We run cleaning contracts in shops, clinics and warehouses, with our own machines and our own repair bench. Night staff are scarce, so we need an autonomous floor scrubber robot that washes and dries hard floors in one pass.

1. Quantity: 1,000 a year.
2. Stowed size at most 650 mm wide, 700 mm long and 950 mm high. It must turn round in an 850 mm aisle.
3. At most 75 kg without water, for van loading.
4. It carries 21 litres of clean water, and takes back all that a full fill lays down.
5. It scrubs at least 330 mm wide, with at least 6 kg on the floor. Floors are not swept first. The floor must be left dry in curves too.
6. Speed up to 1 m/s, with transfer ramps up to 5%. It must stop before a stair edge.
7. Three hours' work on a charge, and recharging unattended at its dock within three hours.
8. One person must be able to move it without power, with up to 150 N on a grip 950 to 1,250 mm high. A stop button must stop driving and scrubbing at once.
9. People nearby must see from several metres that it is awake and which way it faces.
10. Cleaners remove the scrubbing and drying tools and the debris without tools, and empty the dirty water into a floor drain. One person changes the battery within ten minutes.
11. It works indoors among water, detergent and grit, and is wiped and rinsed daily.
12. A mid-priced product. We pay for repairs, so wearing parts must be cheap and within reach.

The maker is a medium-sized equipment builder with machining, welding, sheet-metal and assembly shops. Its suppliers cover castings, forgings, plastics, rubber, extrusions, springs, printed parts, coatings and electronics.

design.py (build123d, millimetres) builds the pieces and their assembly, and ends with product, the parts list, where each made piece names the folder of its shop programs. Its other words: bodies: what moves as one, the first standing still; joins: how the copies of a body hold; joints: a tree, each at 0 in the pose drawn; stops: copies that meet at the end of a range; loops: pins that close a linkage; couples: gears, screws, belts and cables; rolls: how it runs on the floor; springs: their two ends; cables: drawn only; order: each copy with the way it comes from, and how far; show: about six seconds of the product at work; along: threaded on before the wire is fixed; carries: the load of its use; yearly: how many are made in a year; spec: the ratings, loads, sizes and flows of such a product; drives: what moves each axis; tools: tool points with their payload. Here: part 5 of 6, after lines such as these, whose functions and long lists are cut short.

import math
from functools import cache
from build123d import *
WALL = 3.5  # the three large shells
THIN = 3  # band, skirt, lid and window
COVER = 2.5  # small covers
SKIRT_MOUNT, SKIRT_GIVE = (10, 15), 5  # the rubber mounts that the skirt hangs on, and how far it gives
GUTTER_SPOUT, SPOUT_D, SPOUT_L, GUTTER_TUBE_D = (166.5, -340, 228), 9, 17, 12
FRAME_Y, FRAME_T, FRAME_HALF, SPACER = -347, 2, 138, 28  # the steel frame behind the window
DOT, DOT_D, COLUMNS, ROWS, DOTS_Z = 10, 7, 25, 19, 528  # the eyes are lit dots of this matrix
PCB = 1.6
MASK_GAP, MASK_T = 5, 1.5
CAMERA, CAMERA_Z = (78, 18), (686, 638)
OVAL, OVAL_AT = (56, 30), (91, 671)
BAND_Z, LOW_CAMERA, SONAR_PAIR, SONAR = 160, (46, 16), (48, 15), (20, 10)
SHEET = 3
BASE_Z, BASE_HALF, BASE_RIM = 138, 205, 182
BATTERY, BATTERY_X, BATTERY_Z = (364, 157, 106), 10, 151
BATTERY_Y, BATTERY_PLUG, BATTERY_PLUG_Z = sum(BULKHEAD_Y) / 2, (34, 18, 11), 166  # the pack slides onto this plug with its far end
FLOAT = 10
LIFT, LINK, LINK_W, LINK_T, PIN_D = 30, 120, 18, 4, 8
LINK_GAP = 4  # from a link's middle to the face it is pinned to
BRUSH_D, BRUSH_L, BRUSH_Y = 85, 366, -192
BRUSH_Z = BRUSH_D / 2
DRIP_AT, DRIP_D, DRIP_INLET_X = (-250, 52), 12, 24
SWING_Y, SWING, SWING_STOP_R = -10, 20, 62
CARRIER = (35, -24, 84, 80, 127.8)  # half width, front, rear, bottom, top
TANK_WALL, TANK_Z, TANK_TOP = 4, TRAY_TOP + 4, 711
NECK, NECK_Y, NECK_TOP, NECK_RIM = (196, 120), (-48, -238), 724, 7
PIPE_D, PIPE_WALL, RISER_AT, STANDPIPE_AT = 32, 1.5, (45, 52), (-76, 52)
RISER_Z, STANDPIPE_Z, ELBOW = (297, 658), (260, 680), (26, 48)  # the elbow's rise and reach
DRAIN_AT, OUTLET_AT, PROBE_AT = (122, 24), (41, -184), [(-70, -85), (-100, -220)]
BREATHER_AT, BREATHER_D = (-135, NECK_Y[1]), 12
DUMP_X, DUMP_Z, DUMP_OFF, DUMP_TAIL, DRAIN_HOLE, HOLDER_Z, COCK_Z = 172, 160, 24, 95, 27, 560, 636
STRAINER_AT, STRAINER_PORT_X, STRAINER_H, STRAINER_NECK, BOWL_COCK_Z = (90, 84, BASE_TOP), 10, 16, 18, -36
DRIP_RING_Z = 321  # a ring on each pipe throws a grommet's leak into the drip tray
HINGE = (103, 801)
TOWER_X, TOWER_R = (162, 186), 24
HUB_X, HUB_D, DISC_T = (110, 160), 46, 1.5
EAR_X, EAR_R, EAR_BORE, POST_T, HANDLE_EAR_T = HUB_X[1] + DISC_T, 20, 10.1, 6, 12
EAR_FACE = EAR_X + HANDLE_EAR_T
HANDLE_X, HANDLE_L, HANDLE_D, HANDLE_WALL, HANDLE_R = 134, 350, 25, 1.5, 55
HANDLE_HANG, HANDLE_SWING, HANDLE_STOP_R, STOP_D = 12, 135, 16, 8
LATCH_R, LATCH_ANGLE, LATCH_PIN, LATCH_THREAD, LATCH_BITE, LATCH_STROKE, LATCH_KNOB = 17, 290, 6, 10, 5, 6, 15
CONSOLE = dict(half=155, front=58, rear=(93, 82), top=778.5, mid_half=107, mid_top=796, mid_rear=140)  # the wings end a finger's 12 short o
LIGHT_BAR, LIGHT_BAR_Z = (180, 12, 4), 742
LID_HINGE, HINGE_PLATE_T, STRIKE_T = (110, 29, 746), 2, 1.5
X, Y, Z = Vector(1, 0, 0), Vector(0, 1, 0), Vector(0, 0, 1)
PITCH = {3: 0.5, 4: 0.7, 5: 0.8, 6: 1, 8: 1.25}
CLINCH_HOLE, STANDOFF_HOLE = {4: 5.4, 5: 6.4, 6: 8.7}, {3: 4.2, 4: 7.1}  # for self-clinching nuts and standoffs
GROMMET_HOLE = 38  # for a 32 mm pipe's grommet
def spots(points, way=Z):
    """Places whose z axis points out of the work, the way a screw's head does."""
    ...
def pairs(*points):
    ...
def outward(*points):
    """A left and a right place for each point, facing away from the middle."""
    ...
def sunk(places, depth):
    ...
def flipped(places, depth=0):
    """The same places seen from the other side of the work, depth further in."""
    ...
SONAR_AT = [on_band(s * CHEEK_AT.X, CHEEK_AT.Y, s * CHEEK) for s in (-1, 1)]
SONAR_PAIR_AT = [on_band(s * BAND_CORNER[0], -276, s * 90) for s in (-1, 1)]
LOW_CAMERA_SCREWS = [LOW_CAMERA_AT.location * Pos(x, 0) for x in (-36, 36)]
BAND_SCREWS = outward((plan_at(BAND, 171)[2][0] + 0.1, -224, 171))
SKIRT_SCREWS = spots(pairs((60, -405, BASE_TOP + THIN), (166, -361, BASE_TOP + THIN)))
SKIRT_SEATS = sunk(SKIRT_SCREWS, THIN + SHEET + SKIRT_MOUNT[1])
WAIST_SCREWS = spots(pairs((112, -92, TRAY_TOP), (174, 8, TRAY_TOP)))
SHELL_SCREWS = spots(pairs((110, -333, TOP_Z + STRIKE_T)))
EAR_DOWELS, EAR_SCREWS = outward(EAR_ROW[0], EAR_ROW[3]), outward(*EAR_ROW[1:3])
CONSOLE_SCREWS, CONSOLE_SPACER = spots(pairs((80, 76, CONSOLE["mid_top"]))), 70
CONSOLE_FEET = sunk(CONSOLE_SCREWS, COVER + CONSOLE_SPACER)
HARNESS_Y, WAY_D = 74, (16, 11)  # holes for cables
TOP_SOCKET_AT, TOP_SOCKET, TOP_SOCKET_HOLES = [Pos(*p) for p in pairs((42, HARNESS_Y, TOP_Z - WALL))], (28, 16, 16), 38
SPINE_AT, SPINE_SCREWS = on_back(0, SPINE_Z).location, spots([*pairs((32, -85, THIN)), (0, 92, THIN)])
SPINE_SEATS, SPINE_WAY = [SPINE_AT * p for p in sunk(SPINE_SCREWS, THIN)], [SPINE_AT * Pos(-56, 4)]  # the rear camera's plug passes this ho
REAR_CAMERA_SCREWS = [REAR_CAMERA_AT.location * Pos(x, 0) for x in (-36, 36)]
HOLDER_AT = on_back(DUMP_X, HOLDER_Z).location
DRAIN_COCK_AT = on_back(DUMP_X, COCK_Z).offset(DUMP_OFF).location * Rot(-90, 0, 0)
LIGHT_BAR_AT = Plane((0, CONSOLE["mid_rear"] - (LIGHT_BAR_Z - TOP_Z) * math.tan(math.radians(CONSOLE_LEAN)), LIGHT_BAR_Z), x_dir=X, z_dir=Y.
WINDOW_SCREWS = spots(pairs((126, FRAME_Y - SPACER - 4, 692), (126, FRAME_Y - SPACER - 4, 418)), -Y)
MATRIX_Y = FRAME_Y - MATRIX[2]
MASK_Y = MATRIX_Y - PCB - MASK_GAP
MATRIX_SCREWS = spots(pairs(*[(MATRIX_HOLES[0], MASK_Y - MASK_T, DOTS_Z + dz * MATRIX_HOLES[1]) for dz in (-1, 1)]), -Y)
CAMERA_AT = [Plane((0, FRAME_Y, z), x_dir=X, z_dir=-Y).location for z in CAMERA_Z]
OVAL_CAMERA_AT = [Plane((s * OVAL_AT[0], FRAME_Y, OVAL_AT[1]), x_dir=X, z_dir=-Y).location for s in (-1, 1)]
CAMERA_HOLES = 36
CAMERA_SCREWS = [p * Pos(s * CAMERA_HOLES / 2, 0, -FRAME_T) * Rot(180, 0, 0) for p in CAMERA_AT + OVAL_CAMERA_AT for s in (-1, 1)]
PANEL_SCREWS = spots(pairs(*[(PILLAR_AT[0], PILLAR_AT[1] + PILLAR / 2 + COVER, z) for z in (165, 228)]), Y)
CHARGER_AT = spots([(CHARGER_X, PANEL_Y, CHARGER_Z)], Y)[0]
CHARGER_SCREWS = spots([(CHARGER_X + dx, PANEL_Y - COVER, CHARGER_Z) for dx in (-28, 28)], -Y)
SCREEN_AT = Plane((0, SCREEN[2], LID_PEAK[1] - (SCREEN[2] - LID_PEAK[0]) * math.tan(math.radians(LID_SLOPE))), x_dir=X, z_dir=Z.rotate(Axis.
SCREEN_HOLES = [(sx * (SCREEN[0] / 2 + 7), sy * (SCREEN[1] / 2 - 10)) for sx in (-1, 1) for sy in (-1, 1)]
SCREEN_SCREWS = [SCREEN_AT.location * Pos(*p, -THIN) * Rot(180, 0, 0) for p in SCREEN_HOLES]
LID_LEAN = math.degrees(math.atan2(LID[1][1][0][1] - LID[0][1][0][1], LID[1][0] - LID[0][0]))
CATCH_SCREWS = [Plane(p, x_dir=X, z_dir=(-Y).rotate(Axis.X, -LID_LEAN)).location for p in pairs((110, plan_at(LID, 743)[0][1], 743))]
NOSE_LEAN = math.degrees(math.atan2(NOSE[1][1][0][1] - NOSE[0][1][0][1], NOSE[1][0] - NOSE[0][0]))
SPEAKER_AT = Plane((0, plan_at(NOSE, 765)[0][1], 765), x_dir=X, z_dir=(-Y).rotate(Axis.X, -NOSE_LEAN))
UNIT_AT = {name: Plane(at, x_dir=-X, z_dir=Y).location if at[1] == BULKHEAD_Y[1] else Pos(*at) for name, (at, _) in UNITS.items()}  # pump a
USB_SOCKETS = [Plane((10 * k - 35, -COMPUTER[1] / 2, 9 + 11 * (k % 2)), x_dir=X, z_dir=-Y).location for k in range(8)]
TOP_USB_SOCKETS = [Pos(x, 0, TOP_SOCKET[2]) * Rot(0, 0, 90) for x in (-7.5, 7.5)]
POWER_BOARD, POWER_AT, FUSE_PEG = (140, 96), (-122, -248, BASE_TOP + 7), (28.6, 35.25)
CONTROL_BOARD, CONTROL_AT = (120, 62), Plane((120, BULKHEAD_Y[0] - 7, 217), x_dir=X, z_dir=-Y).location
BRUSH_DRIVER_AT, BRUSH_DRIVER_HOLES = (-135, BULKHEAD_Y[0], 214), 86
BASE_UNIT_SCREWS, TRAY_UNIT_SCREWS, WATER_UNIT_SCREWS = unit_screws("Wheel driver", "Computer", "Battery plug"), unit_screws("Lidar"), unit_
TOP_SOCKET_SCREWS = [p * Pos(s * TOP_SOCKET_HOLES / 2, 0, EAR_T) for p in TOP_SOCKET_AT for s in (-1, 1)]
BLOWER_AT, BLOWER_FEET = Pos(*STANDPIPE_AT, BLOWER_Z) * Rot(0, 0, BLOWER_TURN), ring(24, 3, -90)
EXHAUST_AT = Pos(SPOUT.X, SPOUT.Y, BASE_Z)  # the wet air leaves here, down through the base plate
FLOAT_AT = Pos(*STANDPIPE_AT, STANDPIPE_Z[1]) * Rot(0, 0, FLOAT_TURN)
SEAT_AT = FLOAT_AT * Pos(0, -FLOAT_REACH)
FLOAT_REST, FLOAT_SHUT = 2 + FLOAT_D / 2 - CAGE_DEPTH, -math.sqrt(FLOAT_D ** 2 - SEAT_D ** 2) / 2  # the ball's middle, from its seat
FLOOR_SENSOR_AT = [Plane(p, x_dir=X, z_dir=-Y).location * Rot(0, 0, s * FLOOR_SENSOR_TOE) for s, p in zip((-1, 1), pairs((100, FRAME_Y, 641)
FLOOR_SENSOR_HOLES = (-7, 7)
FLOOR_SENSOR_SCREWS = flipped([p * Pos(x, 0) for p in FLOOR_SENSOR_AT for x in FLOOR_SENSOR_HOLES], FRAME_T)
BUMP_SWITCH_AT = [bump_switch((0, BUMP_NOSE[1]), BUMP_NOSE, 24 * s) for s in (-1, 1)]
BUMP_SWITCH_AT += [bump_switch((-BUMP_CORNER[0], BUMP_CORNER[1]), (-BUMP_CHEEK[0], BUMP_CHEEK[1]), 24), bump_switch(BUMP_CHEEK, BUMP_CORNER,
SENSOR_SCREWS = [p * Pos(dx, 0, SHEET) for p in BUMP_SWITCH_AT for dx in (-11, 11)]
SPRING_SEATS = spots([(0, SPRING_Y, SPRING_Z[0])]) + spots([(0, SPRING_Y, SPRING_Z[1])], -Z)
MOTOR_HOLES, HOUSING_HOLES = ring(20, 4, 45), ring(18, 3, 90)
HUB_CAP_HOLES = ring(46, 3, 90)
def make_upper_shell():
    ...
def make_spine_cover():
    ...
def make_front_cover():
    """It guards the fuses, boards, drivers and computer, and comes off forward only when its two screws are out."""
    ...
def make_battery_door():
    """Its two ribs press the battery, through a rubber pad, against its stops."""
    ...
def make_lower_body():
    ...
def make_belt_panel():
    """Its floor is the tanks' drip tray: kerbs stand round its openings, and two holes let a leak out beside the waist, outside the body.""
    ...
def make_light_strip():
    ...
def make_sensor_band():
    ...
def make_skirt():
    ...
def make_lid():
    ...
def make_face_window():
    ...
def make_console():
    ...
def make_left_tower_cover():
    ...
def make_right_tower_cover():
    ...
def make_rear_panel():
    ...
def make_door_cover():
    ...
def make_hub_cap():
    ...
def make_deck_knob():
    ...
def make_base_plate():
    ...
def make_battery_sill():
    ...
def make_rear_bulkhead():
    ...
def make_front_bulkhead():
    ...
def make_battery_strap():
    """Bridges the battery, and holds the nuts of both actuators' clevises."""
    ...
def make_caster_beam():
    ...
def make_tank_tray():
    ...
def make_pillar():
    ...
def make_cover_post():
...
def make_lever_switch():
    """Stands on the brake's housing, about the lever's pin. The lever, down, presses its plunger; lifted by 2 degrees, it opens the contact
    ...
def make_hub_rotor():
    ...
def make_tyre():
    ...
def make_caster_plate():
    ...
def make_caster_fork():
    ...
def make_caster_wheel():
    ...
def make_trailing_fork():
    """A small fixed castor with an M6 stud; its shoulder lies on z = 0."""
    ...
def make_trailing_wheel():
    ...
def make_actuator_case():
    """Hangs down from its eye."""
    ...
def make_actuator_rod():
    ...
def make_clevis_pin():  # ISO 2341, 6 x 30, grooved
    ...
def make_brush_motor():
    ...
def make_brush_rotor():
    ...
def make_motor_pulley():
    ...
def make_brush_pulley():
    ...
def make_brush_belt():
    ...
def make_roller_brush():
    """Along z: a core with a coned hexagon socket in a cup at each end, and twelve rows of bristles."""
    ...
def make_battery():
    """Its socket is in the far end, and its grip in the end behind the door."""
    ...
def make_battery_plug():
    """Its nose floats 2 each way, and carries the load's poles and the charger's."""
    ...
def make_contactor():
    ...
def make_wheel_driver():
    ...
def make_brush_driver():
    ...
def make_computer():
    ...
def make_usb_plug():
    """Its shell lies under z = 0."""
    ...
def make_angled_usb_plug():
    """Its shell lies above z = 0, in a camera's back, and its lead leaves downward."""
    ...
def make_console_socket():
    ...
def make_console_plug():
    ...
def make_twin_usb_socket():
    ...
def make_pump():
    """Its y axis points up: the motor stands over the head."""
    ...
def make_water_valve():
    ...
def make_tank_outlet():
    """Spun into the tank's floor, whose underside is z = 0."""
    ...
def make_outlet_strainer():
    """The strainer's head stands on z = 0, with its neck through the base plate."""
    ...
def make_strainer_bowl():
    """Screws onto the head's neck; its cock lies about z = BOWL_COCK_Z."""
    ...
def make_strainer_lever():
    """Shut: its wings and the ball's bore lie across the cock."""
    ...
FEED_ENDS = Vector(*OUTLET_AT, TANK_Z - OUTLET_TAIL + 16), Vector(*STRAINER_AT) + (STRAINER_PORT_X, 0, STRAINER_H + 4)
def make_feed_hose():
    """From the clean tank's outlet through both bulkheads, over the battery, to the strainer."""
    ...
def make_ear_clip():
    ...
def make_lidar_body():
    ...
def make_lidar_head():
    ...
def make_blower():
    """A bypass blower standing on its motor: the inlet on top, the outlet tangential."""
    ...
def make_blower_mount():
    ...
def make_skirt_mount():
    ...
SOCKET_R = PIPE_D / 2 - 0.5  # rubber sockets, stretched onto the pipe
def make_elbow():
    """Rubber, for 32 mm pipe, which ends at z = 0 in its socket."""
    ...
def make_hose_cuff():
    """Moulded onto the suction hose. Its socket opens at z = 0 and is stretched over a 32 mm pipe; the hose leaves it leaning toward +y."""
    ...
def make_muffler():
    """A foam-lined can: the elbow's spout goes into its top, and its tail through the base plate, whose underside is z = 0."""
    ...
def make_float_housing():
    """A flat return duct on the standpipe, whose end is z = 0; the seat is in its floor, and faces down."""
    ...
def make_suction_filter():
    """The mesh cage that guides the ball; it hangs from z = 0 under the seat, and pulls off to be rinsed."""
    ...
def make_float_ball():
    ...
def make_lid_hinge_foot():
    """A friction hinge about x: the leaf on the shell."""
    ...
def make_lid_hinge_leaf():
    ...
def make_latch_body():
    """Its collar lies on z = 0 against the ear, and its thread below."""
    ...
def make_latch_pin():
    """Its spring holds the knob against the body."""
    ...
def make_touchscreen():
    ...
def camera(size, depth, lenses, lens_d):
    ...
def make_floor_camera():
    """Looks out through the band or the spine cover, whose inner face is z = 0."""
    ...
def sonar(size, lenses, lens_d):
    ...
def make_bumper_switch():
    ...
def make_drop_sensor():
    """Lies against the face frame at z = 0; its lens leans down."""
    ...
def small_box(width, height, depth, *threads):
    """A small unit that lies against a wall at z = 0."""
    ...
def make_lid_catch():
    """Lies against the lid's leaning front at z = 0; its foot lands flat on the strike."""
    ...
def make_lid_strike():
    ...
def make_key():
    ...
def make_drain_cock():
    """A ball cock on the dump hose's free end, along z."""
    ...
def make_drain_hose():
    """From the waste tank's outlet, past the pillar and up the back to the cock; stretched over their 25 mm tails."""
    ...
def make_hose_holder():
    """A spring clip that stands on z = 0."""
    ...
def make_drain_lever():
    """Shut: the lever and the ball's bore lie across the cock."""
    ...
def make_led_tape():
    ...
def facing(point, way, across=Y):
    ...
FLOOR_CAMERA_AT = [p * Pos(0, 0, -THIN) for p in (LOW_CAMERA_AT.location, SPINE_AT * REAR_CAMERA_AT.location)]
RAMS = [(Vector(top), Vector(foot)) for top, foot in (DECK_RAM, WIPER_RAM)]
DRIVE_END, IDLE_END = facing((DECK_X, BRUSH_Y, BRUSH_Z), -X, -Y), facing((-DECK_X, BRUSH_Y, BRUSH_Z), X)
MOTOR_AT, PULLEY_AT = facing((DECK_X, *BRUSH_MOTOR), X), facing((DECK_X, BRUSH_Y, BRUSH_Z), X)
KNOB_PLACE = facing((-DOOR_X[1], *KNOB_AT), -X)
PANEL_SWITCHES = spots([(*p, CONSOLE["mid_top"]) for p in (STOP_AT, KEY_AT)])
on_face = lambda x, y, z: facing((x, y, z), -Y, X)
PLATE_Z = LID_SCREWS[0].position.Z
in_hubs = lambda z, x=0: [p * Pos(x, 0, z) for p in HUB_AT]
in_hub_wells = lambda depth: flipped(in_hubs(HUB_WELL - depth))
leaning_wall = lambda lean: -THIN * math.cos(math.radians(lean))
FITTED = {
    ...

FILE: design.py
    "drop sensors": ("Drop sensor", FLOOR_SENSOR_AT), "drop sensor screws": ("Screw M3x6", FLOOR_SENSOR_SCREWS), "bumper switches": ("Bumper switch", BUMP_SWITCH_AT),
    "sensor screws": ("Screw M4x8", SENSOR_SCREWS),
    "corner sonars": ("Corner sonar", sunk([p.location for p in SONAR_AT], THIN)), "side sonars": ("Side sonar pair", sunk([p.location for p in SONAR_PAIR_AT], THIN)),
    "floor cameras": ("Floor camera", FLOOR_CAMERA_AT), "floor camera screws": ("Screw M3x8", LOW_CAMERA_SCREWS), "rear camera screws": ("Screw M3x8", [SPINE_AT * p for p in REAR_CAMERA_SCREWS]),
    "spine screws": ("Screw M4x12", sunk(SPINE_SEATS, -THIN)), "spine nuts": ("Lock nut M4", flipped(SPINE_SEATS, WALL)),
    "band spacers": ("Band spacer", outward((BASE_HALF, *tuple(BAND_SCREWS[1].position)[1:]))), "band screws": ("Screw M3x12", BAND_SCREWS),
    "skirt mounts": ("Skirt mount", SKIRT_SEATS), "band ledge screws": ("Screw M4x10", SKIRT_SCREWS), "skirt screws": ("Screw M4x8", flipped(SKIRT_SEATS, THIN)),
    "waist screws": ("Tapping screw 3.9x25", WAIST_SCREWS),
    "grommets": ("Pipe grommet", [Pos(*p, TANK_Z) for p in (RISER_AT, STANDPIPE_AT)]), "probes": ("Level probe", [Pos(*p, TANK_Z) for p in PROBE_AT]),
    "exhaust grommet": ("Pipe grommet", [EXHAUST_AT]),
    "tank seals": ("Tank seal", [Pos(0, y, NECK_TOP) for y in NECK_Y]), "tank caps": ("Tank cap", [Pos(0, y, NECK_TOP + SEAL_T) for y in NECK_Y]),
    "face standoffs": ("Standoff M3x8", sunk(MATRIX_SCREWS, MASK_T + MASK_GAP + PCB + 8)), "mask spacers": ("Mask spacer", sunk(MATRIX_SCREWS, MASK_T + MASK_GAP)),
    "mask screws": ("Screw M3x14", MATRIX_SCREWS),
    "depth cameras": ("Depth camera", CAMERA_AT), "oval cameras": ("Wide camera", OVAL_CAMERA_AT), "camera screws": ("Screw M3x6", CAMERA_SCREWS),
    "window spacers": ("Window spacer", sunk(WINDOW_SCREWS, SPACER + 4)), "window screws": ("Screw M4x10", WINDOW_SCREWS), "shell screws": ("Screw M4x10", SHELL_SCREWS),
    "strikes": ("Lid strike", sunk(SHELL_SCREWS, STRIKE_T)),
    "hinge plates": ("Hinge plate", [Pos(-LID_HINGE[0], 2, PLATE_Z + HINGE_PLATE_T) * Rot(0, 180, 0), Pos(LID_HINGE[0], 2, PLATE_Z)]),
    "panel screws": ("Screw M4x12", PANEL_SCREWS), "charger screws": ("Screw M4x8", CHARGER_SCREWS),
    "hinge feet": ("Lid hinge foot", [Pos(*p) for p in pairs(LID_HINGE)]), "hinge leaves": ("Lid hinge leaf", [Pos(*p) for p in pairs(LID_HINGE)]),
    "screen screws": ("Screw M3x6", SCREEN_SCREWS), "catches": ("Lid catch", [p * Pos(0, 0, leaning_wall(LID_LEAN)) for p in CATCH_SCREWS]), "catch screws": ("Screw M3x8", CATCH_SCREWS),
    "hubs": ("Handle hub", HUB_AT), "handle bushes": ("Handle bush", in_hubs(HUB_L - BUSH_L)), "handle stops": ("Stop dowel", in_hubs(HUB_L - DOWEL_DEPTH, -HANDLE_STOP_R)),
    "handle magnet": ("Handle magnet", in_hubs(0.2, HUB_MAGNET[0].position.X)[:1]), "friction discs": ("Friction disc", in_hubs(HUB_L)),
    "thrust washers": ("Thrust washer", in_hub_wells(0)), "hub washers": ("Wide washer M6", in_hub_wells(1)), "disc springs": ("Disc springs", in_hub_wells(2.6)), "hub screws": ("Screw M6x16", in_hub_wells(5)),
    "ears": ("Handle ear", [Pos(x, 0, 0) for x in (-EAR_FACE, EAR_X)]), "ear screws": ("Screw M5x20", EAR_SCREWS), "ear dowels": ("Ear dowel", EAR_DOWELS[::2] + EAR_DOWELS[1::2]),
    "handle pins": ("Handle pin", PIN_AT), "pin screws": ("Screw M4x8", PIN_SCREWS),
    "tower screws": ("Screw M4x8", outward((TOWER_X[1] - 6, *HINGE))),
    "console spacers": ("Console spacer", CONSOLE_FEET), "console screws": ("Screw M4x8", CONSOLE_SCREWS),
    "panel nuts": ("Panel nut", sunk(PANEL_SWITCHES, COVER + 5)), "strainer nut": ("Panel nut", sunk(spots([STRAINER_AT]), SHEET + 5)),
    "water unit screws": ("Screw M3x6", WATER_UNIT_SCREWS), "top socket screws": ("Screw M3x6", TOP_SOCKET_SCREWS),
    "ear clips": ("Ear clip", [facing(FEED_ENDS[0] - Z * 4.5, Z, Y), facing(FEED_ENDS[1] + Z * 6, Z, Y)]), "drip rings": ("Drip ring", [Pos(*p, DRIP_RING_Z) for p in (RISER_AT, STANDPIPE_AT)]),
    "computer plugs": ("USB plug", [UNIT_AT["Computer"] * p for p in USB_SOCKETS]), "top plugs": ("USB plug", [TOP_SOCKET_AT[1] * p for p in TOP_USB_SOCKETS]),
    "camera plugs": ("Angled USB plug", CAMERA_AT + OVAL_CAMERA_AT),
}


def copies(piece, shape):
    return [place * shape for name, places in FITTED.values() if name == piece for place in places]


def named(*sets):
    """The names of the copies in those sets."""
    counts, found = {}, {}
    for key, (piece, places) in FITTED.items():
        found[key] = [f"{piece}-{counts.get(piece, 0) + k + 1}" for k in range(len(places))]
        counts[piece] = counts.get(piece, 0) + len(places)
    return [name for key in sets for name in found[key]]


if __name__ == "__main__":
    assembly = Compound(children=[
        Location() * make_base_plate(),  # Base plate-1
        Location() * make_battery_sill(),  # Battery sill-1
        Location() * make_rear_bulkhead(),  # Rear bulkhead-1
        Location() * make_front_bulkhead(),  # Front bulkhead-1

        Location() * make_battery_strap(),  # Battery strap-1
        Location() * make_caster_beam(),  # Caster beam-1
        Location() * make_tank_tray(),  # Tank tray-1
        Location() * make_face_frame(),  # Face frame-1
        *copies("Pillar", make_pillar()),  # Pillar
        *copies("Cover post", make_cover_post()),  # Cover post
        Location() * make_left_handle_post(),  # Left handle post-1
        Location() * make_right_handle_post(),  # Right handle post-1
        *copies("Axle block", make_axle_block()),  # Axle block
        *copies("Axle cap", make_axle_cap()),  # Axle cap
        *copies("Battery pad", make_battery_pad()),  # Battery pad
        *copies("Battery runner", make_battery_runner()),  # Battery runner
        *copies("Tank pad", make_tank_pad()),  # Tank pad
        *copies("Ring pad", make_ring_pad()),  # Ring pad
        Location() * make_skirt(),  # Skirt-1
        *copies("Skirt mount", make_skirt_mount()),  # Skirt mount
        Location() * make_sensor_band(),  # Sensor band-1
        Location() * make_lower_body(),  # Lower body-1
        Location() * make_front_cover(),  # Front cover-1
        *copies("Gutter tube", sleeve(GUTTER_TUBE_D, SPOUT_D - 0.4, 0, GUTTER_SPOUT[2] - BASE_Z + 12)),  # Gutter tube
        Location() * make_battery_door(),  # Battery door-1
        Location() * make_belt_panel(),  # Belt panel-1
        Location() * make_light_strip(),  # Light strip-1
        Location() * make_led_tape(),  # LED tape-1
        Location() * make_upper_shell(),  # Upper shell-1
        SPINE_AT * make_spine_cover(),  # Spine cover-1
        Location() * make_face_window(),  # Face window-1
        Location() * make_lid(),  # Lid-1
        Location() * make_console(),  # Console-1
        LIGHT_BAR_AT * Pos(0, 0, LIGHT_BAR[2]) * small_box(*LIGHT_BAR),  # Light bar-1
        Location() * make_left_tower_cover(),  # Left tower cover-1
        Location() * make_right_tower_cover(),  # Right tower cover-1
        Location() * make_rear_panel(),  # Rear panel-1
        *copies("Hub stator", make_hub_stator()),  # Hub stator
        *copies("Hub rotor", make_hub_rotor()),  # Hub rotor
        *copies("Brake lever", make_brake_lever()),  # Brake lever
        *copies("Lever switch", make_lever_switch()),  # Lever switch
        *copies("Tyre", make_tyre()),  # Tyre
        *copies("Hub cap", make_hub_cap()),  # Hub cap
        *copies("Caster plate", make_caster_plate()),  # Caster plate
        *copies("Caster fork", make_caster_fork()),  # Caster fork
        *copies("Caster wheel", make_caster_wheel()),  # Caster wheel
        *copies("Lift link", make_lift_link()),  # Lift link
        *copies("Link bush", flanged_bush(PIN_D, PIN_D + 2, LINK_T, 15, LINK_GAP - LINK_T / 2)),  # Link bush
        *copies("Link pin", shoulder_screw(PIN_D, 6.2, 6, 9.5, 13, 5.5)),  # Link pin
        *copies("Clevis", make_clevis()),  # Clevis
        *copies("Slotted clevis", make_slotted_clevis()),  # Slotted clevis
        *copies("Spring seat", make_spring_seat()),  # Spring seat
        SPRING_SEATS[0] * make_deck_spring(),  # Deck spring-1
        *copies("Actuator case", make_actuator_case()),  # Actuator case
        *copies("Actuator rod", make_actuator_rod()),  # Actuator rod
        *copies("Clevis pin", make_clevis_pin()),  # Clevis pin
        *copies("E-clip", make_e_clip()),  # E-clip
        Location() * make_deck_hood(),  # Deck hood-1
        Location() * make_deck_yoke(),  # Deck yoke-1
        Location() * make_drive_plate(),  # Drive plate-1
        Location() * make_door_plate(),  # Door plate-1
        Location() * make_door_cover(),  # Door cover-1
        KNOB_PLACE * make_deck_knob(),  # Deck knob-1
        KNOB_PLACE * Pos(0, 0, COVER) * make_knob_bolt(),  # Knob bolt-1
        Location() * make_belt_guard(),  # Belt guard-1
        Location() * make_hopper(),  # Hopper-1
        MOTOR_AT * make_brush_motor(),  # Brush motor-1
        MOTOR_AT * make_brush_rotor(),  # Brush rotor-1
        MOTOR_AT * make_motor_pulley(),  # Motor pulley-1
        PULLEY_AT * make_brush_pulley(),  # Brush pulley-1
        PULLEY_AT * Pos(SHAFT_FLAT + 10, 0, 12.5) * Rot(0, 90, 0) * lathed((0, 0), (2, 0), (2, -9.5), (1.5, -10), (0, -10)),  # Set screw-1
        Location() * make_brush_belt(),  # Brush belt-1
        DRIVE_END * make_bearing_housing(),  # Bearing housing-1
        DRIVE_END * make_brush_shaft(),  # Brush shaft-1
        DRIVE_END * sleeve(22, 15, 18, 23),  # Lip seal-1
        *copies("Bearing outer ring", sleeve(28, 17.2, 0, 8)),  # Bearing outer ring
        *copies("Bearing inner ring", sleeve(17.1, 12, 0, 8)),  # Bearing inner ring
        facing((0, BRUSH_Y, BRUSH_Z), X) * make_roller_brush(),  # Roller brush-1
        IDLE_END * make_idler_hub(),  # Idler hub-1
        IDLE_END * make_idler_stub(),  # Idler stub-1
        IDLE_END * sleeve(15, 5.3, 15, 16.2),  # Wide washer M5-1
        Pos(0, *DRIP_AT) * make_drip_bar(),  # Drip bar-1
        *copies("Drip plug", lathed((0, -8), (2.95, -8), (2.95, 0), (5.5, 0), (5.5, 2.5), (0, 2.5))),  # Drip plug
        Pos(DRIP_INLET_X, DRIP_AT[0], DRIP_AT[1] + DRIP_D / 2) * lathed((1.5, -3.5), (2.45, -3.5), (2.45, 0), (4, 0), (4, 6), (2.9, 6), (2.9, 13), (3.4, 13), (2.6, 18), (1.5, 18)),  # Drip inlet-1
        Location() * make_squeegee_hanger(),  # Squeegee hanger-1
        Location() * make_squeegee_carrier(),  # Squeegee carrier-1
        *copies("Pivot bush", flanged_bush(10, 12, 9, 18, 1)),  # Pivot bush
        Pos(0, SWING_Y, CARRIER[4] + 1.2) * shoulder_screw(10, 50, 8, 13, 16, 7),  # Swing pin-1
        Location() * make_squeegee_arm(),  # Squeegee arm-1
        Location() * make_squeegee_body(),  # Squeegee body-1
        Location() * make_front_blade(),  # Front blade-1
        Location() * make_rear_blade(),  # Rear blade-1
        Location() * make_front_strap(),  # Front strap-1
        Location() * make_rear_strap(),  # Rear strap-1
        *copies("Tip roller", make_tip_roller()),  # Tip roller
        *copies("Roller pin", shoulder_screw(6, 12, 5, 9.5, 10, 4.5)),  # Roller pin
        *copies("Trailing fork", make_trailing_fork()),  # Trailing fork
        *copies("Trailing wheel", make_trailing_wheel()),  # Trailing wheel
        *copies("Magnet", lathed((0, 0), (10, 0), (10, 5), (0, 5))),  # Magnet
        *copies("Locating pin", make_locating_pin()),  # Locating pin
        *copies("Hose cuff", make_hose_cuff()),  # Hose cuff
        *copies("Hose clip", hose_clip(29.4)),  # Hose clip
        Location() * make_drain_hose(),  # Drain hose-1
        HOLDER_AT * make_hose_holder(),  # Hose holder-1
        Location() * make_waste_tank(),  # Waste tank-1
        Location() * make_clean_tank(),  # Clean tank-1
        *copies("Tank seal", make_tank_seal()),  # Tank seal
        *copies("Tank cap", make_tank_cap()),  # Tank cap
        *copies("Pipe grommet", lathed((SOCKET_R, -6), *bung(GROMMET_HOLE), (SOCKET_R, TANK_WALL + 4))),  # Pipe grommet
        Pos(*RISER_AT, RISER_Z[0]) * make_riser(),  # Riser-1
        Pos(*STANDPIPE_AT, STANDPIPE_Z[0]) * make_standpipe(),  # Standpipe-1
        *copies("Elbow", make_elbow()),  # Elbow
        Pos(0, NECK_Y[0], NECK_TOP - LEDGE_DEPTH) * make_debris_basket(),  # Debris basket-1
        Pos(*RISER_AT, TANK_Z + TANK_WALL + 4) * sleeve(37, PIPE_D + 0.1, 0, 10),  # Riser collar-1
        FLOAT_AT * make_float_housing(),  # Float housing-1
        SEAT_AT * make_suction_filter(),  # Suction filter-1
        SEAT_AT * Pos(0, 0, FLOAT_REST) * make_float_ball(),  # Float ball-1
        *copies("Level probe", lathed((0, -6), *bung(16.5), (5, 10), (5, 345), (0, 345))),  # Level probe
        Pos(*OUTLET_AT, TANK_Z) * make_tank_outlet(),  # Tank outlet-1
        Location() * make_feed_hose(),  # Feed hose-1
        *copies("Ear clip", make_ear_clip()),  # Ear clip
        Pos(*STRAINER_AT) * make_outlet_strainer(),  # Outlet strainer-1
        Pos(*STRAINER_AT) * make_strainer_bowl(),  # Strainer bowl-1
        Pos(*STRAINER_AT) * make_strainer_lever(),  # Strainer lever-1
        *copies("Drip ring", sleeve(52, 2 * SOCKET_R, 0, 2)),  # Drip ring
        Pos(*DRAIN_AT, TANK_Z) * lathed((10, -DUMP_TAIL), (12.5, -DUMP_TAIL), (12.5, -4), (19, -4), (19, 0), (DRAIN_HOLE / 2, 0), (DRAIN_HOLE / 2, TANK_WALL), (10, TANK_WALL)),  # Drain bung-1
        BREATHER * Rot(180, 0, 0) * lathed((1.5, -6), *bung(BREATHER_D), (1.5, TANK_WALL + 4)),  # Breather-1
        DRAIN_COCK_AT * make_drain_cock(),  # Drain cock-1
        DRAIN_COCK_AT * make_drain_lever(),  # Drain lever-1
        BLOWER_AT * make_blower(),  # Blower-1
        *copies("Blower mount", make_blower_mount()),  # Blower mount
        BLOWER_AT * sleeve(39, PIPE_D - 1, 100, 124),  # Blower cuff-1
        EXHAUST_AT * make_muffler(),  # Muffler-1
        UNIT_AT["Pump"] * make_pump(),  # Pump-1
        UNIT_AT["Water valve"] * make_water_valve(),  # Water valve-1
        Pos(BATTERY_X, BATTERY_Y, BATTERY_Z) * make_battery(),  # Battery-1
        UNIT_AT["Battery plug"] * make_battery_plug(),  # Battery plug-1
        *copies("Contactor", make_contactor()),  # Contactor
        Pos(*POWER_AT) * make_power_board(),  # Power board-1
        CONTROL_AT * make_control_board(),  # Control board-1
        on_face(0, MATRIX_Y, DOTS_Z) * make_face_board(),  # Face board-1
        on_face(0, MASK_Y, DOTS_Z) * make_dot_mask(),  # Dot mask-1
        UNIT_AT["Wheel driver"] * make_wheel_driver(),  # Wheel driver-1
        on_face(*BRUSH_DRIVER_AT) * make_brush_driver(),  # Brush driver-1
        UNIT_AT["Computer"] * make_computer(),  # Computer-1
        *copies("USB plug", make_usb_plug()),  # USB plug
        *copies("Angled USB plug", make_angled_usb_plug()),  # Angled USB plug
        TOP_SOCKET_AT[0] * make_console_socket(),  # Console socket-1
        TOP_SOCKET_AT[0] * Pos(0, 0, TOP_SOCKET[2]) * make_console_plug(),  # Console plug-1
        TOP_SOCKET_AT[1] * make_twin_usb_socket(),  # Twin USB socket-1
        UNIT_AT["Lidar"] * make_lidar_body(),  # Lidar body-1
        UNIT_AT["Lidar"] * make_lidar_head(),  # Lidar head-1
        *copies("Depth camera", camera(CAMERA, 37, (-28, -9, 10, 28), 9)),  # Depth camera
        *copies("Wide camera", camera(OVAL, 35, (-12, 12), 13)),  # Wide camera
        *copies("Floor camera", make_floor_camera()),  # Floor camera
        *copies("Corner sonar", sonar(SONAR, (0,), 7)),  # Corner sonar
        *copies("Side sonar pair", sonar(SONAR_PAIR, (-13, 13), 12)),  # Side sonar pair
        *copies("Drop sensor", make_drop_sensor()),  # Drop sensor
        *copies("Bumper switch", make_bumper_switch()),  # Bumper switch
        facing(CHARGER_AT.position, -Y, X) * small_box(72, 28, 10, (-28, 4), (28, 4)),  # Charging contacts-1
        SCREEN_AT.location * make_touchscreen(),  # Touchscreen-1
        SPEAKER_AT.location * Pos(0, 0, leaning_wall(NOSE_LEAN)) * small_box(56, 20, 14),  # Speaker-1
        *copies("Lid catch", make_lid_catch()),  # Lid catch
        *copies("Lid strike", make_lid_strike()),  # Lid strike
        *copies("Hinge plate", make_hinge_plate()),  # Hinge plate
        *copies("Lid hinge foot", make_lid_hinge_foot()),  # Lid hinge foot
        *copies("Lid hinge leaf", make_lid_hinge_leaf()),  # Lid hinge leaf
        *copies("Handle ear", make_handle_ear()),  # Handle ear
        *copies("Ear dowel", make_ear_dowel()),  # Ear dowel
        HANDLE_AT * make_handle(),  # Handle-1
        HANDLE_AT * facing((0, HANDLE_L, 0), X) * sleeve(32, HANDLE_D - 1, -65, 65),  # Handle grip-1
        *copies("Handle hub", make_handle_hub()),  # Handle hub
        *copies("Handle pin", make_handle_pin()),  # Handle pin
        LATCH_PLACE * make_latch_body(),  # Latch body-1
        LATCH_PLACE * make_latch_pin(),  # Latch pin-1
        *copies("Handle bush", sleeve(BUSH_SEAT + 0.05, 10.06, 0, BUSH_L)),  # Handle bush
        *copies("Stop dowel", make_stop_dowel()),  # Stop dowel
        *copies("Handle magnet", lathed((0, 0), (3, 0), (3, 3), (0, 3))),  # Handle magnet
        *copies("Friction disc", sleeve(23, PIN_CLEAR, 0, DISC_T)),  # Friction disc
        *copies("Thrust washer", sleeve(18, 10, 0, 1)),  # Thrust washer
        *copies("Wide washer M6", sleeve(18, 6.4, 0, 1.6)),  # Wide washer M6
        *copies("Disc springs", sleeve(12.5, 6.2, 0, 2.4)),  # Disc springs
        PANEL_SWITCHES[0] * lathed((0, -40), (11, -40), (11, 0), (15, 0), (15, 12), (7, 12), (7, 4), (0, 4)),  # Stop switch-1
        PANEL_SWITCHES[0] * lathed((0, 8), (6.95, 8), (6.95, 17), (21, 17, 1), (21, 26.5, 4), (8, 29), (0, 29)),  # Stop button-1
        PANEL_SWITCHES[1] * lathed((0, -34), (11, -34), (11, 0), (14, 0), (14, 5), (12, 7), (7, 7), (7, -12), (0, -12)),  # Key switch-1
        PANEL_SWITCHES[1] * Rot(0, 0, 60) * make_key(),  # Key-1
        *copies("Panel nut", hexagon_nut(27, 22, 5)),  # Panel nut
        Pos(-96, HINGE[0], CONSOLE["mid_top"] - COVER) * small_box(14, 20, 10),  # Handle switch-1
        *copies("Console spacer", spacer_stud(CONSOLE_SPACER)),  # Console spacer
        *copies("Window spacer", spacer_stud(SPACER)),  # Window spacer
        *copies("Mask spacer", sleeve(6, 3.2, 0, MASK_GAP)),  # Mask spacer
        *copies("Band spacer", sleeve(7, 3.2, 0, 5.6)),  # Band spacer
        *copies("Standoff M3x8", sleeve(4.2, 3, 0, 8)),  # Standoff M3x8
        *copies("Standoff M3x10", sleeve(4.2, 3, 0, 10)),  # Standoff M3x10
        *copies("Standoff M4x30", sleeve(STANDOFF_HOLE[4], 4, 0, 30)),  # Standoff M4x30
        *copies("Large cable bush", grommet(WAY_D[0] - 3, WAY_D[0] + 0.4, WALL, WAY_D[0] + 3, 1.5)),  # Large cable bush
        *copies("Small cable bush", grommet(WAY_D[1] - 3, WAY_D[1] + 0.4, SHEET, WAY_D[1] + 3, 1.5)),  # Small cable bush
        *copies("Split cable bush", grommet(5, WAY_D[0] + 0.4, WALL, WAY_D[0] + 3, 1.5)),  # Split cable bush
        *copies("Clinch nut M4", clinch_nut(4)),  # Clinch nut M4
        *copies("Clinch nut M5", clinch_nut(5)),  # Clinch nut M5
        *copies("Clinch nut M6", clinch_nut(6)),  # Clinch nut M6
        *copies("Lock nut M4", lock_nut(4)),  # Lock nut M4
        *copies("Lock nut M5", lock_nut(5)),  # Lock nut M5
        *copies("Jam nut M6", hexagon_nut(10, 6, 3)),  # Jam nut M6
        *copies("Jam nut M8", hexagon_nut(13, 8, 4)),  # Jam nut M8
        *copies("Countersunk screw M4x12", countersunk_screw(4, 12)),  # Countersunk screw M4x12
        *copies("Cap screw M5x10", cap_screw(5, 10)),  # Cap screw M5x10
        *copies("Cap screw M8x20", cap_screw(8, 20)),  # Cap screw M8x20
        *copies("Screw M3x6", button_screw(3, 6)),  # Screw M3x6
        *copies("Screw M3x8", button_screw(3, 8)),  # Screw M3x8
        *copies("Screw M3x12", button_screw(3, 12)),  # Screw M3x12
        *copies("Screw M3x14", button_screw(3, 14)),  # Screw M3x14
        *copies("Screw M4x8", button_screw(4, 8)),  # Screw M4x8
        *copies("Screw M4x10", button_screw(4, 10)),  # Screw M4x10
        *copies("Screw M4x12", button_screw(4, 12)),  # Screw M4x12
        *copies("Screw M5x8", button_screw(5, 8)),  # Screw M5x8
        *copies("Screw M5x10", button_screw(5, 10)),  # Screw M5x10
        *copies("Screw M5x12", button_screw(5, 12)),  # Screw M5x12
        *copies("Screw M5x16", button_screw(5, 16)),  # Screw M5x16
        *copies("Screw M5x20", button_screw(5, 20)),  # Screw M5x20
        *copies("Screw M5x25", button_screw(5, 25)),  # Screw M5x25
        *copies("Screw M5x30", button_screw(5, 30)),  # Screw M5x30
        *copies("Screw M6x12", button_screw(6, 12)),  # Screw M6x12
        *copies("Screw M6x16", button_screw(6, 16)),  # Screw M6x16
        *copies("Screw M8x20", button_screw(8, 20)),  # Screw M8x20
        *copies("Tapping screw 2.9x9.5", tapping_screw(2.9, 9.5)),  # Tapping screw 2.9x9.5
        *copies("Tapping screw 3.9x25", tapping_screw(3.9, 25)),  # Tapping screw 3.9x25
    ])


# ---- The product
def made(material, finish, *pieces):
    return {name: {"folder": name.lower().replace(" ", "_"), "material": material, "finish": finish} for name in pieces}


def unit(bought, finish, material, grams, *threads):
    return {"bought": bought, "finish": finish, "material": material, "grams": grams, **({"threads": list(threads)} if threads else {})}


def thread(d, start, end, male=False, pitch=None):
    return {"male": male, "d": d, "pitch": pitch or PITCH[d], "from": start, "to": end}


GREY, BLACK, BLUE, STEEL = "#3a3c41 plastic", "#101112 plastic", "#12a5d6 plastic", "stainless steel"
HUB_MOTOR = "hub servo motor 5 inch 24 V 150 W, spring-applied brake 8 N m with release lever and lever switch, Hall sensors, 1024-line encoder, IP65"
CASTER, TRAILER = "swivel castor 75 mm, polyurethane tread, plate 60 x 60", "fixed castor 30 mm with M6 stud"
ACTUATOR = "linear actuator 24 V 400 N, 40 mm stroke, self-locking lead screw, bushed eyes, Hall feedback, end switches, IP66"
BRUSH_DRIVE, LIDAR = "brushless motor 57 mm 24 V 120 W 2500 rpm with Hall sensors", "2D lidar 25 m 15 Hz 12 V 4 W with brushless spindle motor"
TORQUE_HINGE, STOP = "torque hinge 2 N m", "emergency stop switch 22 mm, twist release, two NC contacts"
KEY_SWITCH, COCK = "key switch 22 mm 24 V 5 A", "ball cock, quarter turn, 25 mm tail"
LATCH = "indexing plunger, hardened 6 mm pin, M10 x 1, stainless, spring 8 to 20 N"
BOWL = "strainer bowl M22 x 1 with 100 mesh, EPDM seal and quarter-turn drain cock"
FLOAT_VALVE = "ball float shut-off with mesh cage, for 32 mm pipe"
STANDARDS = {"Screw": "ISO7380", "Cap screw": "ISO4762", "Countersunk screw": "ISO10642", "Tapping screw": "TAPPING", "Lock nut": "ISO10511", "Jam nut": "ISO4035", "Clinch nut": "CLINCH", "Standoff": "STANDOFF"}

PIECES = {
    **made("stainless steel 304", STEEL, "Base plate", "Battery sill", "Rear bulkhead", "Front bulkhead", "Battery strap", "Caster beam", "Tank tray", "Axle cap", "Lift link",
           "Clevis", "Slotted clevis", "Squeegee hanger", "Deck yoke", "Deck spring", "Drive plate", "Door plate", "Handle", "Hinge plate"),
    **made("stainless steel 2205", STEEL, "Handle ear"),
    **made("stainless steel 304", "black paint", "Face frame", "Left handle post", "Right handle post", "Front strap", "Rear strap"),
    **made("stainless steel 430", STEEL, "Squeegee arm"),
    **made("stainless steel 303", STEEL, "Brush shaft", "Idler stub", "Handle pin"),
    **made("aluminium 6061-T6", "aluminium", "Pillar", "Cover post", "Bearing housing"),
    **made("aluminium 6061-T6", "black anodised aluminium", "Axle block", "Squeegee carrier"),
    **made("aluminium 6061-T6", "dark grey anodised aluminium", "Handle hub"),
    **made("aluminium 6063-T6", "black anodised aluminium", "Deck hood"),
    **made("aluminium A356", "black paint", "Squeegee body"),
    **made("PC-ABS", GREY, "Upper shell", "Lower body", "Front cover", "Battery door", "Belt panel", "Sensor band", "Lid", "Console", "Left tower cover", "Right tower cover", "Rear panel", "Spine cover"),
    **made("ABS", BLACK, "Door cover", "Belt guard", "Hub cap", "Dot mask"),
    **made("PP", BLACK, "Skirt"),
    **made("PP", BLUE, "Hopper", "Tank cap", "Debris basket"),
    **made("acetal (POM)", BLUE, "Deck knob"),
    **made("acetal (POM)", "light grey plastic", "Idler hub", "Tip roller", "Spring seat", "Battery runner"),
    **made("PC", "#40464c clear", "Face window"),
    **made("acrylic", "#7ff5f0 plastic", "Light strip"),
    **made("HDPE", "#26282b plastic", "Waste tank", "Clean tank"),
    **made("PVC", "grey plastic", "Riser", "Standpipe", "Drip bar"),
    **made("rubber NR", "#2a22a0 rubber", "Front blade", "Rear blade"),
    **made("rubber EPDM", "black rubber", "Battery pad", "Tank pad", "Tank seal", "Ring pad"),
    **made("FR4", "green", "Power board", "Control board"),
    **made("FR4", "black", "Face board"),
    "Hub stator": unit(HUB_MOTOR, "steel", "steel", 1600), "Brake lever": unit(HUB_MOTOR, "zinc steel", "steel", 30), "Lever switch": unit(HUB_MOTOR, BLACK, "PBT-GF30", 6),
    "Hub rotor": unit(HUB_MOTOR, "black paint", "aluminium", 1050, *[thread(3, [*p, 46], [*p, 39]) for p in HUB_CAP_HOLES]),
    "Tyre": unit(HUB_MOTOR, "black rubber", "polyurethane", 210),
    "Caster plate": unit(CASTER, "zinc steel", "steel", 120), "Caster fork": unit(CASTER, "zinc steel", "steel", 140), "Caster wheel": unit(CASTER, "dark grey plastic", "PA6", 90),
    "Trailing fork": unit(TRAILER, STEEL, "stainless steel", 28, thread(6, [0, 0, 0], [0, 0, 16], True)), "Trailing wheel": unit(TRAILER, "dark grey plastic", "PA6", 10),
    "Actuator case": unit(ACTUATOR, "aluminium", "aluminium", 380), "Actuator rod": unit(ACTUATOR, "aluminium", "aluminium", 60),
    "Link bush": unit("flanged polymer plain bearing 8 x 10 x 6", "dark grey plastic", "acetal (POM)", 1),
    "Pivot bush": unit("flanged polymer plain bearing 10 x 12 x 10", "dark grey plastic", "acetal (POM)", 1),
    "Handle bush": unit("polymer plain bearing 10 x 12 x 10", "dark grey plastic", "acetal (POM)", 0.5), "Thrust washer": unit("polymer thrust washer 10 x 18 x 1", "dark grey plastic", "acetal (POM)", 0.3),
    "Friction disc": unit("friction washer 10.5 x 23 x 1.5", "dark grey plastic", "phenolic laminate", 1), "Disc springs": unit("stack of three disc springs DIN 2093 A 12.5, stainless, 600 N", STEEL, "stainless steel", 1.5),
    "Wide washer M5": unit("washer ISO 7093 5.3 x 15 x 1.2, A2", STEEL, "stainless steel", 1.5), "Wide washer M6": unit("washer ISO 7093 6.4 x 18 x 1.6, A2", STEEL, "stainless steel", 2.8),
    "Link pin": unit("shoulder screw 8 x 6, M6, A2", STEEL, "stainless steel", 10, thread(6, [0, 0, -6.2], [0, 0, -15.7], True)),
    "Swing pin": unit("shoulder screw 10 x 50, M8, A2", STEEL, "stainless steel", 46, thread(8, [0, 0, -50], [0, 0, -63], True)),
    "Roller pin": unit("shoulder screw 6 x 12, M5, A2", STEEL, "stainless steel", 7, thread(5, [0, 0, -12], [0, 0, -21.5], True)),
    "Clevis pin": unit("clevis pin 6 x 30 with groove, A2", STEEL, "stainless steel", 8), "E-clip": {"bought": "DIN6799 5"},
    "Brush motor": unit(BRUSH_DRIVE, "black paint", "aluminium", 720, *[thread(4, [*p, 0], [*p, -7]) for p in MOTOR_HOLES]), "Brush rotor": unit(BRUSH_DRIVE, "steel", "steel", 230),
    "Motor pulley": unit("timing pulley HTD 5M, 12 teeth, bore 8 with a flat", "aluminium", "aluminium", 8),
    "Brush pulley": unit("timing pulley HTD 5M, 36 teeth, bore 12", "aluminium", "aluminium", 70, thread(4, [PULLEY_R[1] - 2, 0, 12.5], [6, 0, 12.5])),
    "Brush belt": unit("timing belt 320-5M-9", "black rubber", "rubber", 12), "Set screw": {"bought": "ISO4026 M4x10"},
    "Bearing outer ring": {"bought": "BEARING 6001"}, "Bearing inner ring": {"bought": "BEARING 6001"},  # stainless, with two rubber seals (S6001-2RS)
    "Lip seal": unit("rotary shaft seal 15 x 22 x 5 NBR", "black rubber", "rubber NBR", 2),
    "Roller brush": unit("cylindrical scrubbing brush 85 x 366, nylon bristles", "dark grey plastic", "PP", 620),
    "Knob bolt": {"bought": "ISO4017 M5x30", "finish": STEEL},
    "Drip plug": unit("tube end plug 6 mm", "grey plastic", "PVC", 1), "Drip inlet": unit("solvent-weld barbed tail for 8 x 5.5 tube", "grey plastic", "PVC", 1),
    "Magnet": {"bought": "MAGNET 20x5"}, "Handle magnet": {"bought": "MAGNET 6x3"}, "Stop dowel": {"bought": "ISO2338 8x16", "finish": STEEL},
    "Locating pin": unit("conical locating pin 12 mm, 90 degrees, M5, A2", STEEL, "stainless steel", 4, thread(5, [0, 0, 0], [0, 0, -8], True)),
    "Gutter tube": unit("drain tube 12 x 9 EPDM", "black rubber", "rubber EPDM", 7), "Drip ring": unit("drip ring 52 x 2 for 32 mm pipe EPDM", "black rubber", "rubber EPDM", 3),

    "Pipe grommet": unit("tank grommet for 32 mm pipe EPDM", "black rubber", "rubber EPDM", 9),
    "Riser collar": unit("solvent-weld collar for 32 mm pipe", "grey plastic", "PVC", 4),
    "Large cable bush": unit("rubber cable grommet for a 16 mm hole", "black rubber", "rubber EPDM", 1), "Small cable bush": unit("rubber cable grommet for an 11 mm hole", "black rubber", "rubber EPDM", 0.5),
    "Split cable bush": unit("split rubber cable grommet for a 16 mm hole, bore 5", "black rubber", "rubber EPDM", 1.5),
    "Elbow": unit("rubber pipe elbow 32 mm", "black rubber", "rubber EPDM", 32), "Hose holder": unit("spring clip for 30 mm pipe, M4", BLACK, "PP", 6, thread(4, [0, 0, 0], [0, 0, 7])),
    "Float housing": unit(FLOAT_VALVE, "grey plastic", "PVC", 32), "Suction filter": unit(FLOAT_VALVE, "yellow plastic", "PP", 8), "Float ball": unit(FLOAT_VALVE, "white plastic", "PP", 5),
    "Hose cuff": unit("30 degree rubber cuff of a 32 mm wire-reinforced stretch hose", "dark grey rubber", "rubber EPDM", 24), "Hose clip": unit("worm-drive hose clip 20 to 32, A2", STEEL, "stainless steel", 14),
    "Drain hose": unit("wire-reinforced drain hose 25 mm EPDM", "dark grey rubber", "rubber EPDM", 200), "Breather": unit("duckbill tank breather, inward only, in a rubber bung", BLACK, "rubber EPDM", 3),
    "Level probe": unit("capacitive level probe 345 mm 5 V, in a rubber bung", BLACK, "rubber EPDM", 45),
    "Tank outlet": unit("spin-weld tank outlet, flush inside, with a barbed 12 mm tail", BLACK, "HDPE", 8),
    "Feed hose": unit("wire-reinforced water hose 12 x 16 EPDM", "dark grey rubber", "rubber EPDM", 55), "Ear clip": unit("stepless ear clip 17 mm, A2", STEEL, "stainless steel", 3),
    "Outlet strainer": unit("strainer head for a 22 mm panel hole, barbed 12 mm inlet, 8 mm push-fit outlet", BLACK, "PP", 22, thread(22, [0, 0, 0], [0, 0, -STRAINER_NECK], True, 1)),
    "Strainer bowl": unit(BOWL, "clear", "PP", 12, thread(22, [0, 0, 8 - STRAINER_NECK], [0, 0, -STRAINER_NECK], pitch=1)), "Strainer lever": unit(BOWL, BLUE, "PP", 3),
    "Drain bung": unit("spin-weld tank outlet, flush inside, with a long 25 mm tail", BLACK, "HDPE", 20),
    "Drain cock": unit(COCK, BLACK, "PP", 35), "Drain lever": unit(COCK, BLUE, "PP", 10),
    "Blower": unit("brushless bypass blower 24 V 180 W 8 kPa with driver", "dark grey paint", "aluminium", 1100, *[thread(4, [*p, 0], [*p, 8]) for p in BLOWER_FEET]),
    "Blower mount": unit("vibration mount 15 x 12, M4 male and female", "black rubber", "rubber NR", 7, thread(4, [0, 0, 12], [0, 0, 18], True), thread(4, [0, 0, 0], [0, 0, 6])),
    "Skirt mount": unit("vibration mount 10 x 15, M4 female both ends", "black rubber", "rubber NR", 4, thread(4, [0, 0, 0], [0, 0, 6]), thread(4, [0, 0, SKIRT_MOUNT[1]], [0, 0, SKIRT_MOUNT[1] - 6])),
    "Blower cuff": unit("rubber pipe coupling 32 mm", "black rubber", "rubber EPDM", 12), "Muffler": unit("foam-lined exhaust silencer for 32 mm pipe", BLACK, "PP", 30),
    "Pump": unit("diaphragm pump 24 V 8 W 0.5 l/min, 8 mm push-fit ports, IP65", BLACK, "PA6", 180), "Water valve": unit("solenoid valve 24 V 4 W, normally closed, 8 mm push-fit ports, IP65", BLACK, "acetal (POM)", 90),
    "Battery": unit("lithium NMC battery pack 25.2 V 50 Ah, certified to IEC 62619, with BMS protection, thermistor, and fuses of 50 A on its output and 25 A on its charging poles, IP65", "#23406e plastic", "ABS", 8400),
    "Battery plug": unit("floating blind-mate battery connector, four poles, 60 A", BLACK, "PBT-GF30", 70),
    "Contactor": unit("sealed DC contactor 60 A, 24 V 3 W coil with suppressor, mirror contact", BLACK, "PBT-GF30", 150),
    "Wheel driver": unit("dual hub servo driver 24 V 2 x 15 A, CAN, two brake outputs, two inhibit inputs", "black anodised aluminium", "aluminium", 420),
    "Brush driver": unit("brushless motor driver 24 V 8 A, 16 A peak", "black anodised aluminium", "aluminium", 160),
    "Computer": unit("navigation computer 12 V 15 W with eight USB-C ports, CAN, lidar port, IMU, Wi-Fi and modem", "aluminium", "aluminium", 420),
    "USB plug": unit("moulded USB-C plug, on its lead", BLACK, "PVC", 4), "Angled USB plug": unit("moulded right-angle USB-C plug, on its lead", BLACK, "PVC", 4),
    "Twin USB socket": unit("twin USB-C socket with flange, on two extension leads", BLACK, "PBT-GF30", 14),
    "Console socket": unit("sealed latching 10-way socket with flange, 5 A a pole", BLACK, "PBT-GF30", 12), "Console plug": unit("sealed latching 10-way plug, keyed, 5 A a pole", BLACK, "PBT-GF30", 8),
    "Lidar body": unit(LIDAR, "dark grey paint", "aluminium", 200), "Lidar head": unit(LIDAR, "#1c1c1e plastic", "PC", 50),
    "Depth camera": unit("stereo depth camera USB 5 V 2 W", "#26282b plastic", "aluminium", 70, *[thread(3, [s * CAMERA_HOLES / 2, 0, 0], [s * CAMERA_HOLES / 2, 0, 6]) for s in (-1, 1)]),
    "Wide camera": unit("time-of-flight depth camera USB 5 V 2 W", "#26282b plastic", "aluminium", 60, *[thread(3, [s * CAMERA_HOLES / 2, 0, 0], [s * CAMERA_HOLES / 2, 0, 6]) for s in (-1, 1)]),
    "Floor camera": unit("short-range depth camera USB 5 V 2 W", "#26282b plastic", "aluminium", 55, *[thread(3, [x, 0, 0], [x, 0, -7]) for x in (-36, 36)]),
    "Corner sonar": unit("ultrasonic sensor 5 V", "#26282b plastic", "ABS", 8), "Side sonar pair": unit("twin ultrasonic sensor 5 V", "#26282b plastic", "ABS", 18),
    "Drop sensor": unit("infrared time-of-flight drop sensor 5 V, 0.1 to 3 m, 100 Hz, analogue output", BLACK, "ABS", 12, *[thread(3, [x, 0, 0], [x, 0, 6]) for x in FLOOR_SENSOR_HOLES]),
    "Bumper switch": unit("sealed plunger switch, NC, 1.5 mm to trip and 5 mm overtravel", BLACK, "PBT-GF30", 18, *[thread(4, [x, 0, 0], [x, 0, -8]) for x in (-11, 11)]),
    "Charging contacts": unit("two-pole docking contact block 30 V 25 A", "copper", "PA6-GF30", 60, *[thread(4, [x, 0, 0], [x, 0, -7]) for x in (-28, 28)]),
    "Touchscreen": unit("panel touchscreen 8 inch 5 V 8 W, USB-C for picture, touch and sound, with codec, 3 W amplifier, speaker socket and gasket", BLACK, "glass", 420, *[thread(3, [*p, 0], [*p, 4]) for p in SCREEN_HOLES]),
    "Speaker": unit("sealed speaker box 8 ohm 3 W, self-adhesive gasket", BLACK, "ABS", 22), "Handle switch": unit("Hall switch 5 V, self-adhesive", BLACK, "ABS", 6),
    "Lid catch": unit("magnetic catch 20 N", BLACK, "ABS", 14, thread(3, [0, 0, 0], [0, 0, -7])), "Lid strike": unit("strike plate for a magnetic catch", STEEL, "stainless steel 430", 6),
    "Lid hinge foot": unit(TORQUE_HINGE, "#3a3c41 paint", "zinc", 70),
    "Lid hinge leaf": unit(TORQUE_HINGE, "#3a3c41 paint", "zinc", 110, *[thread(5, [x, 2 - LID_HINGE[1], -8], [x, 2 - LID_HINGE[1], 2]) for x in (-13, 13)]),
    "LED tape": unit("side-lighting addressable LED tape 5 V 4 W, self-adhesive", "white plastic", "silicone", 25),
    "Light bar": unit("addressable LED light bar 5 V 1 W, self-adhesive", "#7ff5f0 plastic", "PC", 14),
    "Latch body": unit(LATCH, STEEL, "stainless steel", 12, thread(LATCH_THREAD, [0, 0, 0], [0, 0, -HANDLE_EAR_T], True, 1)), "Latch pin": unit(LATCH, BLACK, "stainless steel", 10),
    "Ear dowel": unit("extractable dowel pin 6 p6 x 18, hardened stainless, one end tapped M4", STEEL, "stainless steel", 3.5, thread(4, [0, 0, 0], [0, 0, -6])),
    "Handle grip": unit("foam grip sleeve 25 x 130", "black foam", "foam", 12),
    "Stop switch": unit(STOP, "yellow plastic", "PA6", 35, thread(22, [0, 0, 0], [0, 0, -14], True, 1)), "Stop button": unit(STOP, "#d8201a plastic", "PA6", 10),
    "Key switch": unit(KEY_SWITCH, "chrome", "zinc", 45, thread(22, [0, 0, 0], [0, 0, -14], True, 1)), "Key": unit(KEY_SWITCH, "chrome", "zinc", 12),
    "Panel nut": unit("panel nut M22 x 1", BLACK, "PA6", 2, thread(22, [0, 0, 0], [0, 0, 5], pitch=1)),
    **{name: unit(f"hexagon spacer M4 x {n}, male and female", STEEL, "stainless steel", n / 3.5, thread(4, [0, 0, 0], [0, 0, -6], True), thread(4, [0, 0, n], [0, 0, n - 10]))
       for name, n in (("Console spacer", CONSOLE_SPACER), ("Window spacer", SPACER))},
    "Mask spacer": unit("nylon spacer 3.2 x 6 x 5", "white plastic", "PA6", 0.2), "Band spacer": unit("nylon spacer 3.2 x 7 x 5.6", BLACK, "PA6", 0.2),
    # Screws and nuts are A2 stainless; every machine screw has a locking patch, and the set screw is put in with thread locker.
    # Clinch nuts and standoffs must be harder than the 304 that they are pressed into: they are the hardened kinds for stainless sheet (PEM SP and SO4), not A2.
    **{piece: {"bought": piece.replace(kind, standard), "finish": STEEL} for piece, _ in FITTED.values() for kind, standard in STANDARDS.items() if piece.startswith(kind)},
}

SIDES = ("right", "left")
LINK_BODIES = [f"{lift} link {k}" for lift in ("deck", "squeegee") for k in range(1, 5)]
BUSHES = named("link bushes")
BODIES = {
    "frame": ["Base plate-1"],
    **{f"{side} wheel": [*named("hub rotors", "tyres", "hub caps")[k::2], *named("hub cap screws")[3 * k:3 * k + 3]] for k, side in enumerate(SIDES)},
    **{f"{side} {body}": [named(key)[k]] for k, side in enumerate(SIDES) for body, key in (("caster", "caster forks"), ("caster wheel", "caster wheels"), ("tip roller", "tip rollers"), ("trailing wheel", "trailing wheels"),
                                                                                     ("anti-tip wheel", "anti-tip wheels"), ("brake lever", "brake levers"))},
    **{body: [link, *BUSHES[2 * k:2 * k + 2]] for k, (body, link) in enumerate(zip(LINK_BODIES, named("links")))},
    **{f"{lift} {part}": [f"Actuator {part}-{k}"] for k, lift in enumerate(("deck", "squeegee"), 1) for part in ("case", "rod")},
    "deck": ["Deck hood-1", "Deck yoke-1", "Drive plate-1", "Door plate-1", "Door cover-1", "Deck knob-1", "Knob bolt-1", "Belt guard-1", "Hopper-1", "Brush motor-1", "Brush belt-1", "Bearing housing-1",
             "Lip seal-1", "Idler stub-1", "Drip bar-1", "Drip inlet-1", "Slotted clevis-1", "Clevis pin-3", "E-clip-3", "Spring seat-1", "Deck spring-1", "Wide washer M5-1",
             *named("deck pins", "yoke nuts", "lower seat screw", "stub nut", "deck clevis screws", "yoke screws", "port screws", "door pegs", "drive outer rings", "idler inner ring", "stub screw", "motor screws", "housing screws", "guard screws", "door screws", "drip plugs")],
    "brush": ["Roller brush-1", "Brush shaft-1", "Brush pulley-1", "Set screw-1", "Idler hub-1", *named("drive inner rings", "idler outer ring")],
    "brush rotor": ["Brush rotor-1", "Motor pulley-1"],
    "carrier": ["Squeegee carrier-1", "Slotted clevis-2", "Clevis pin-4", "E-clip-4", *named("carrier pins", "carrier clevis screws", "swing bushes", "swing stop")],
    "squeegee": ["Squeegee arm-1", "Swing pin-1", "Squeegee body-1", "Front blade-1", "Rear blade-1", "Front strap-1", "Rear strap-1", *named("rear blade screws", "front blade screws", "magnets", "pegs", "roller pins", "trailing forks",
                 "trailing nuts", "swing nut", "spigot cuff")],
    "handle": ["Handle-1", "Handle grip-1", *named("hubs", "handle stops", "handle bushes", "handle magnet", "friction discs", "thrust washers")],
    "lid": ["Lid-1", "Touchscreen-1", "Speaker-1", *named("hinge leaves", "hinge plates", "lid screws", "screen screws", "catches", "catch screws")],
    "handle latch": ["Latch pin-1"], "lidar head": ["Lidar head-1"], "stop button": ["Stop button-1"], "key": ["Key-1"], "drain lever": ["Drain lever-1"], "strainer lever": ["Strainer lever-1"], "float": ["Float ball-1"],
}


def hinge(name, on, at, axis, moves=None, **more):
    return {"name": name, "type": "hinge", "on": on, "moves": moves or name, "at": at, "axis": axis, **more}


def ram_travel(k, rise):
    """How far an actuator draws in as its lower pin rises."""
    top, foot = RAMS[k]
    return round((top - foot).length - (top - foot - Z * rise).length, 1)


RAM_RANGES = [[ram_travel(0, -FLOAT), ram_travel(0, LIFT)], [ram_travel(1, -LIFT - FLOAT), 0]]
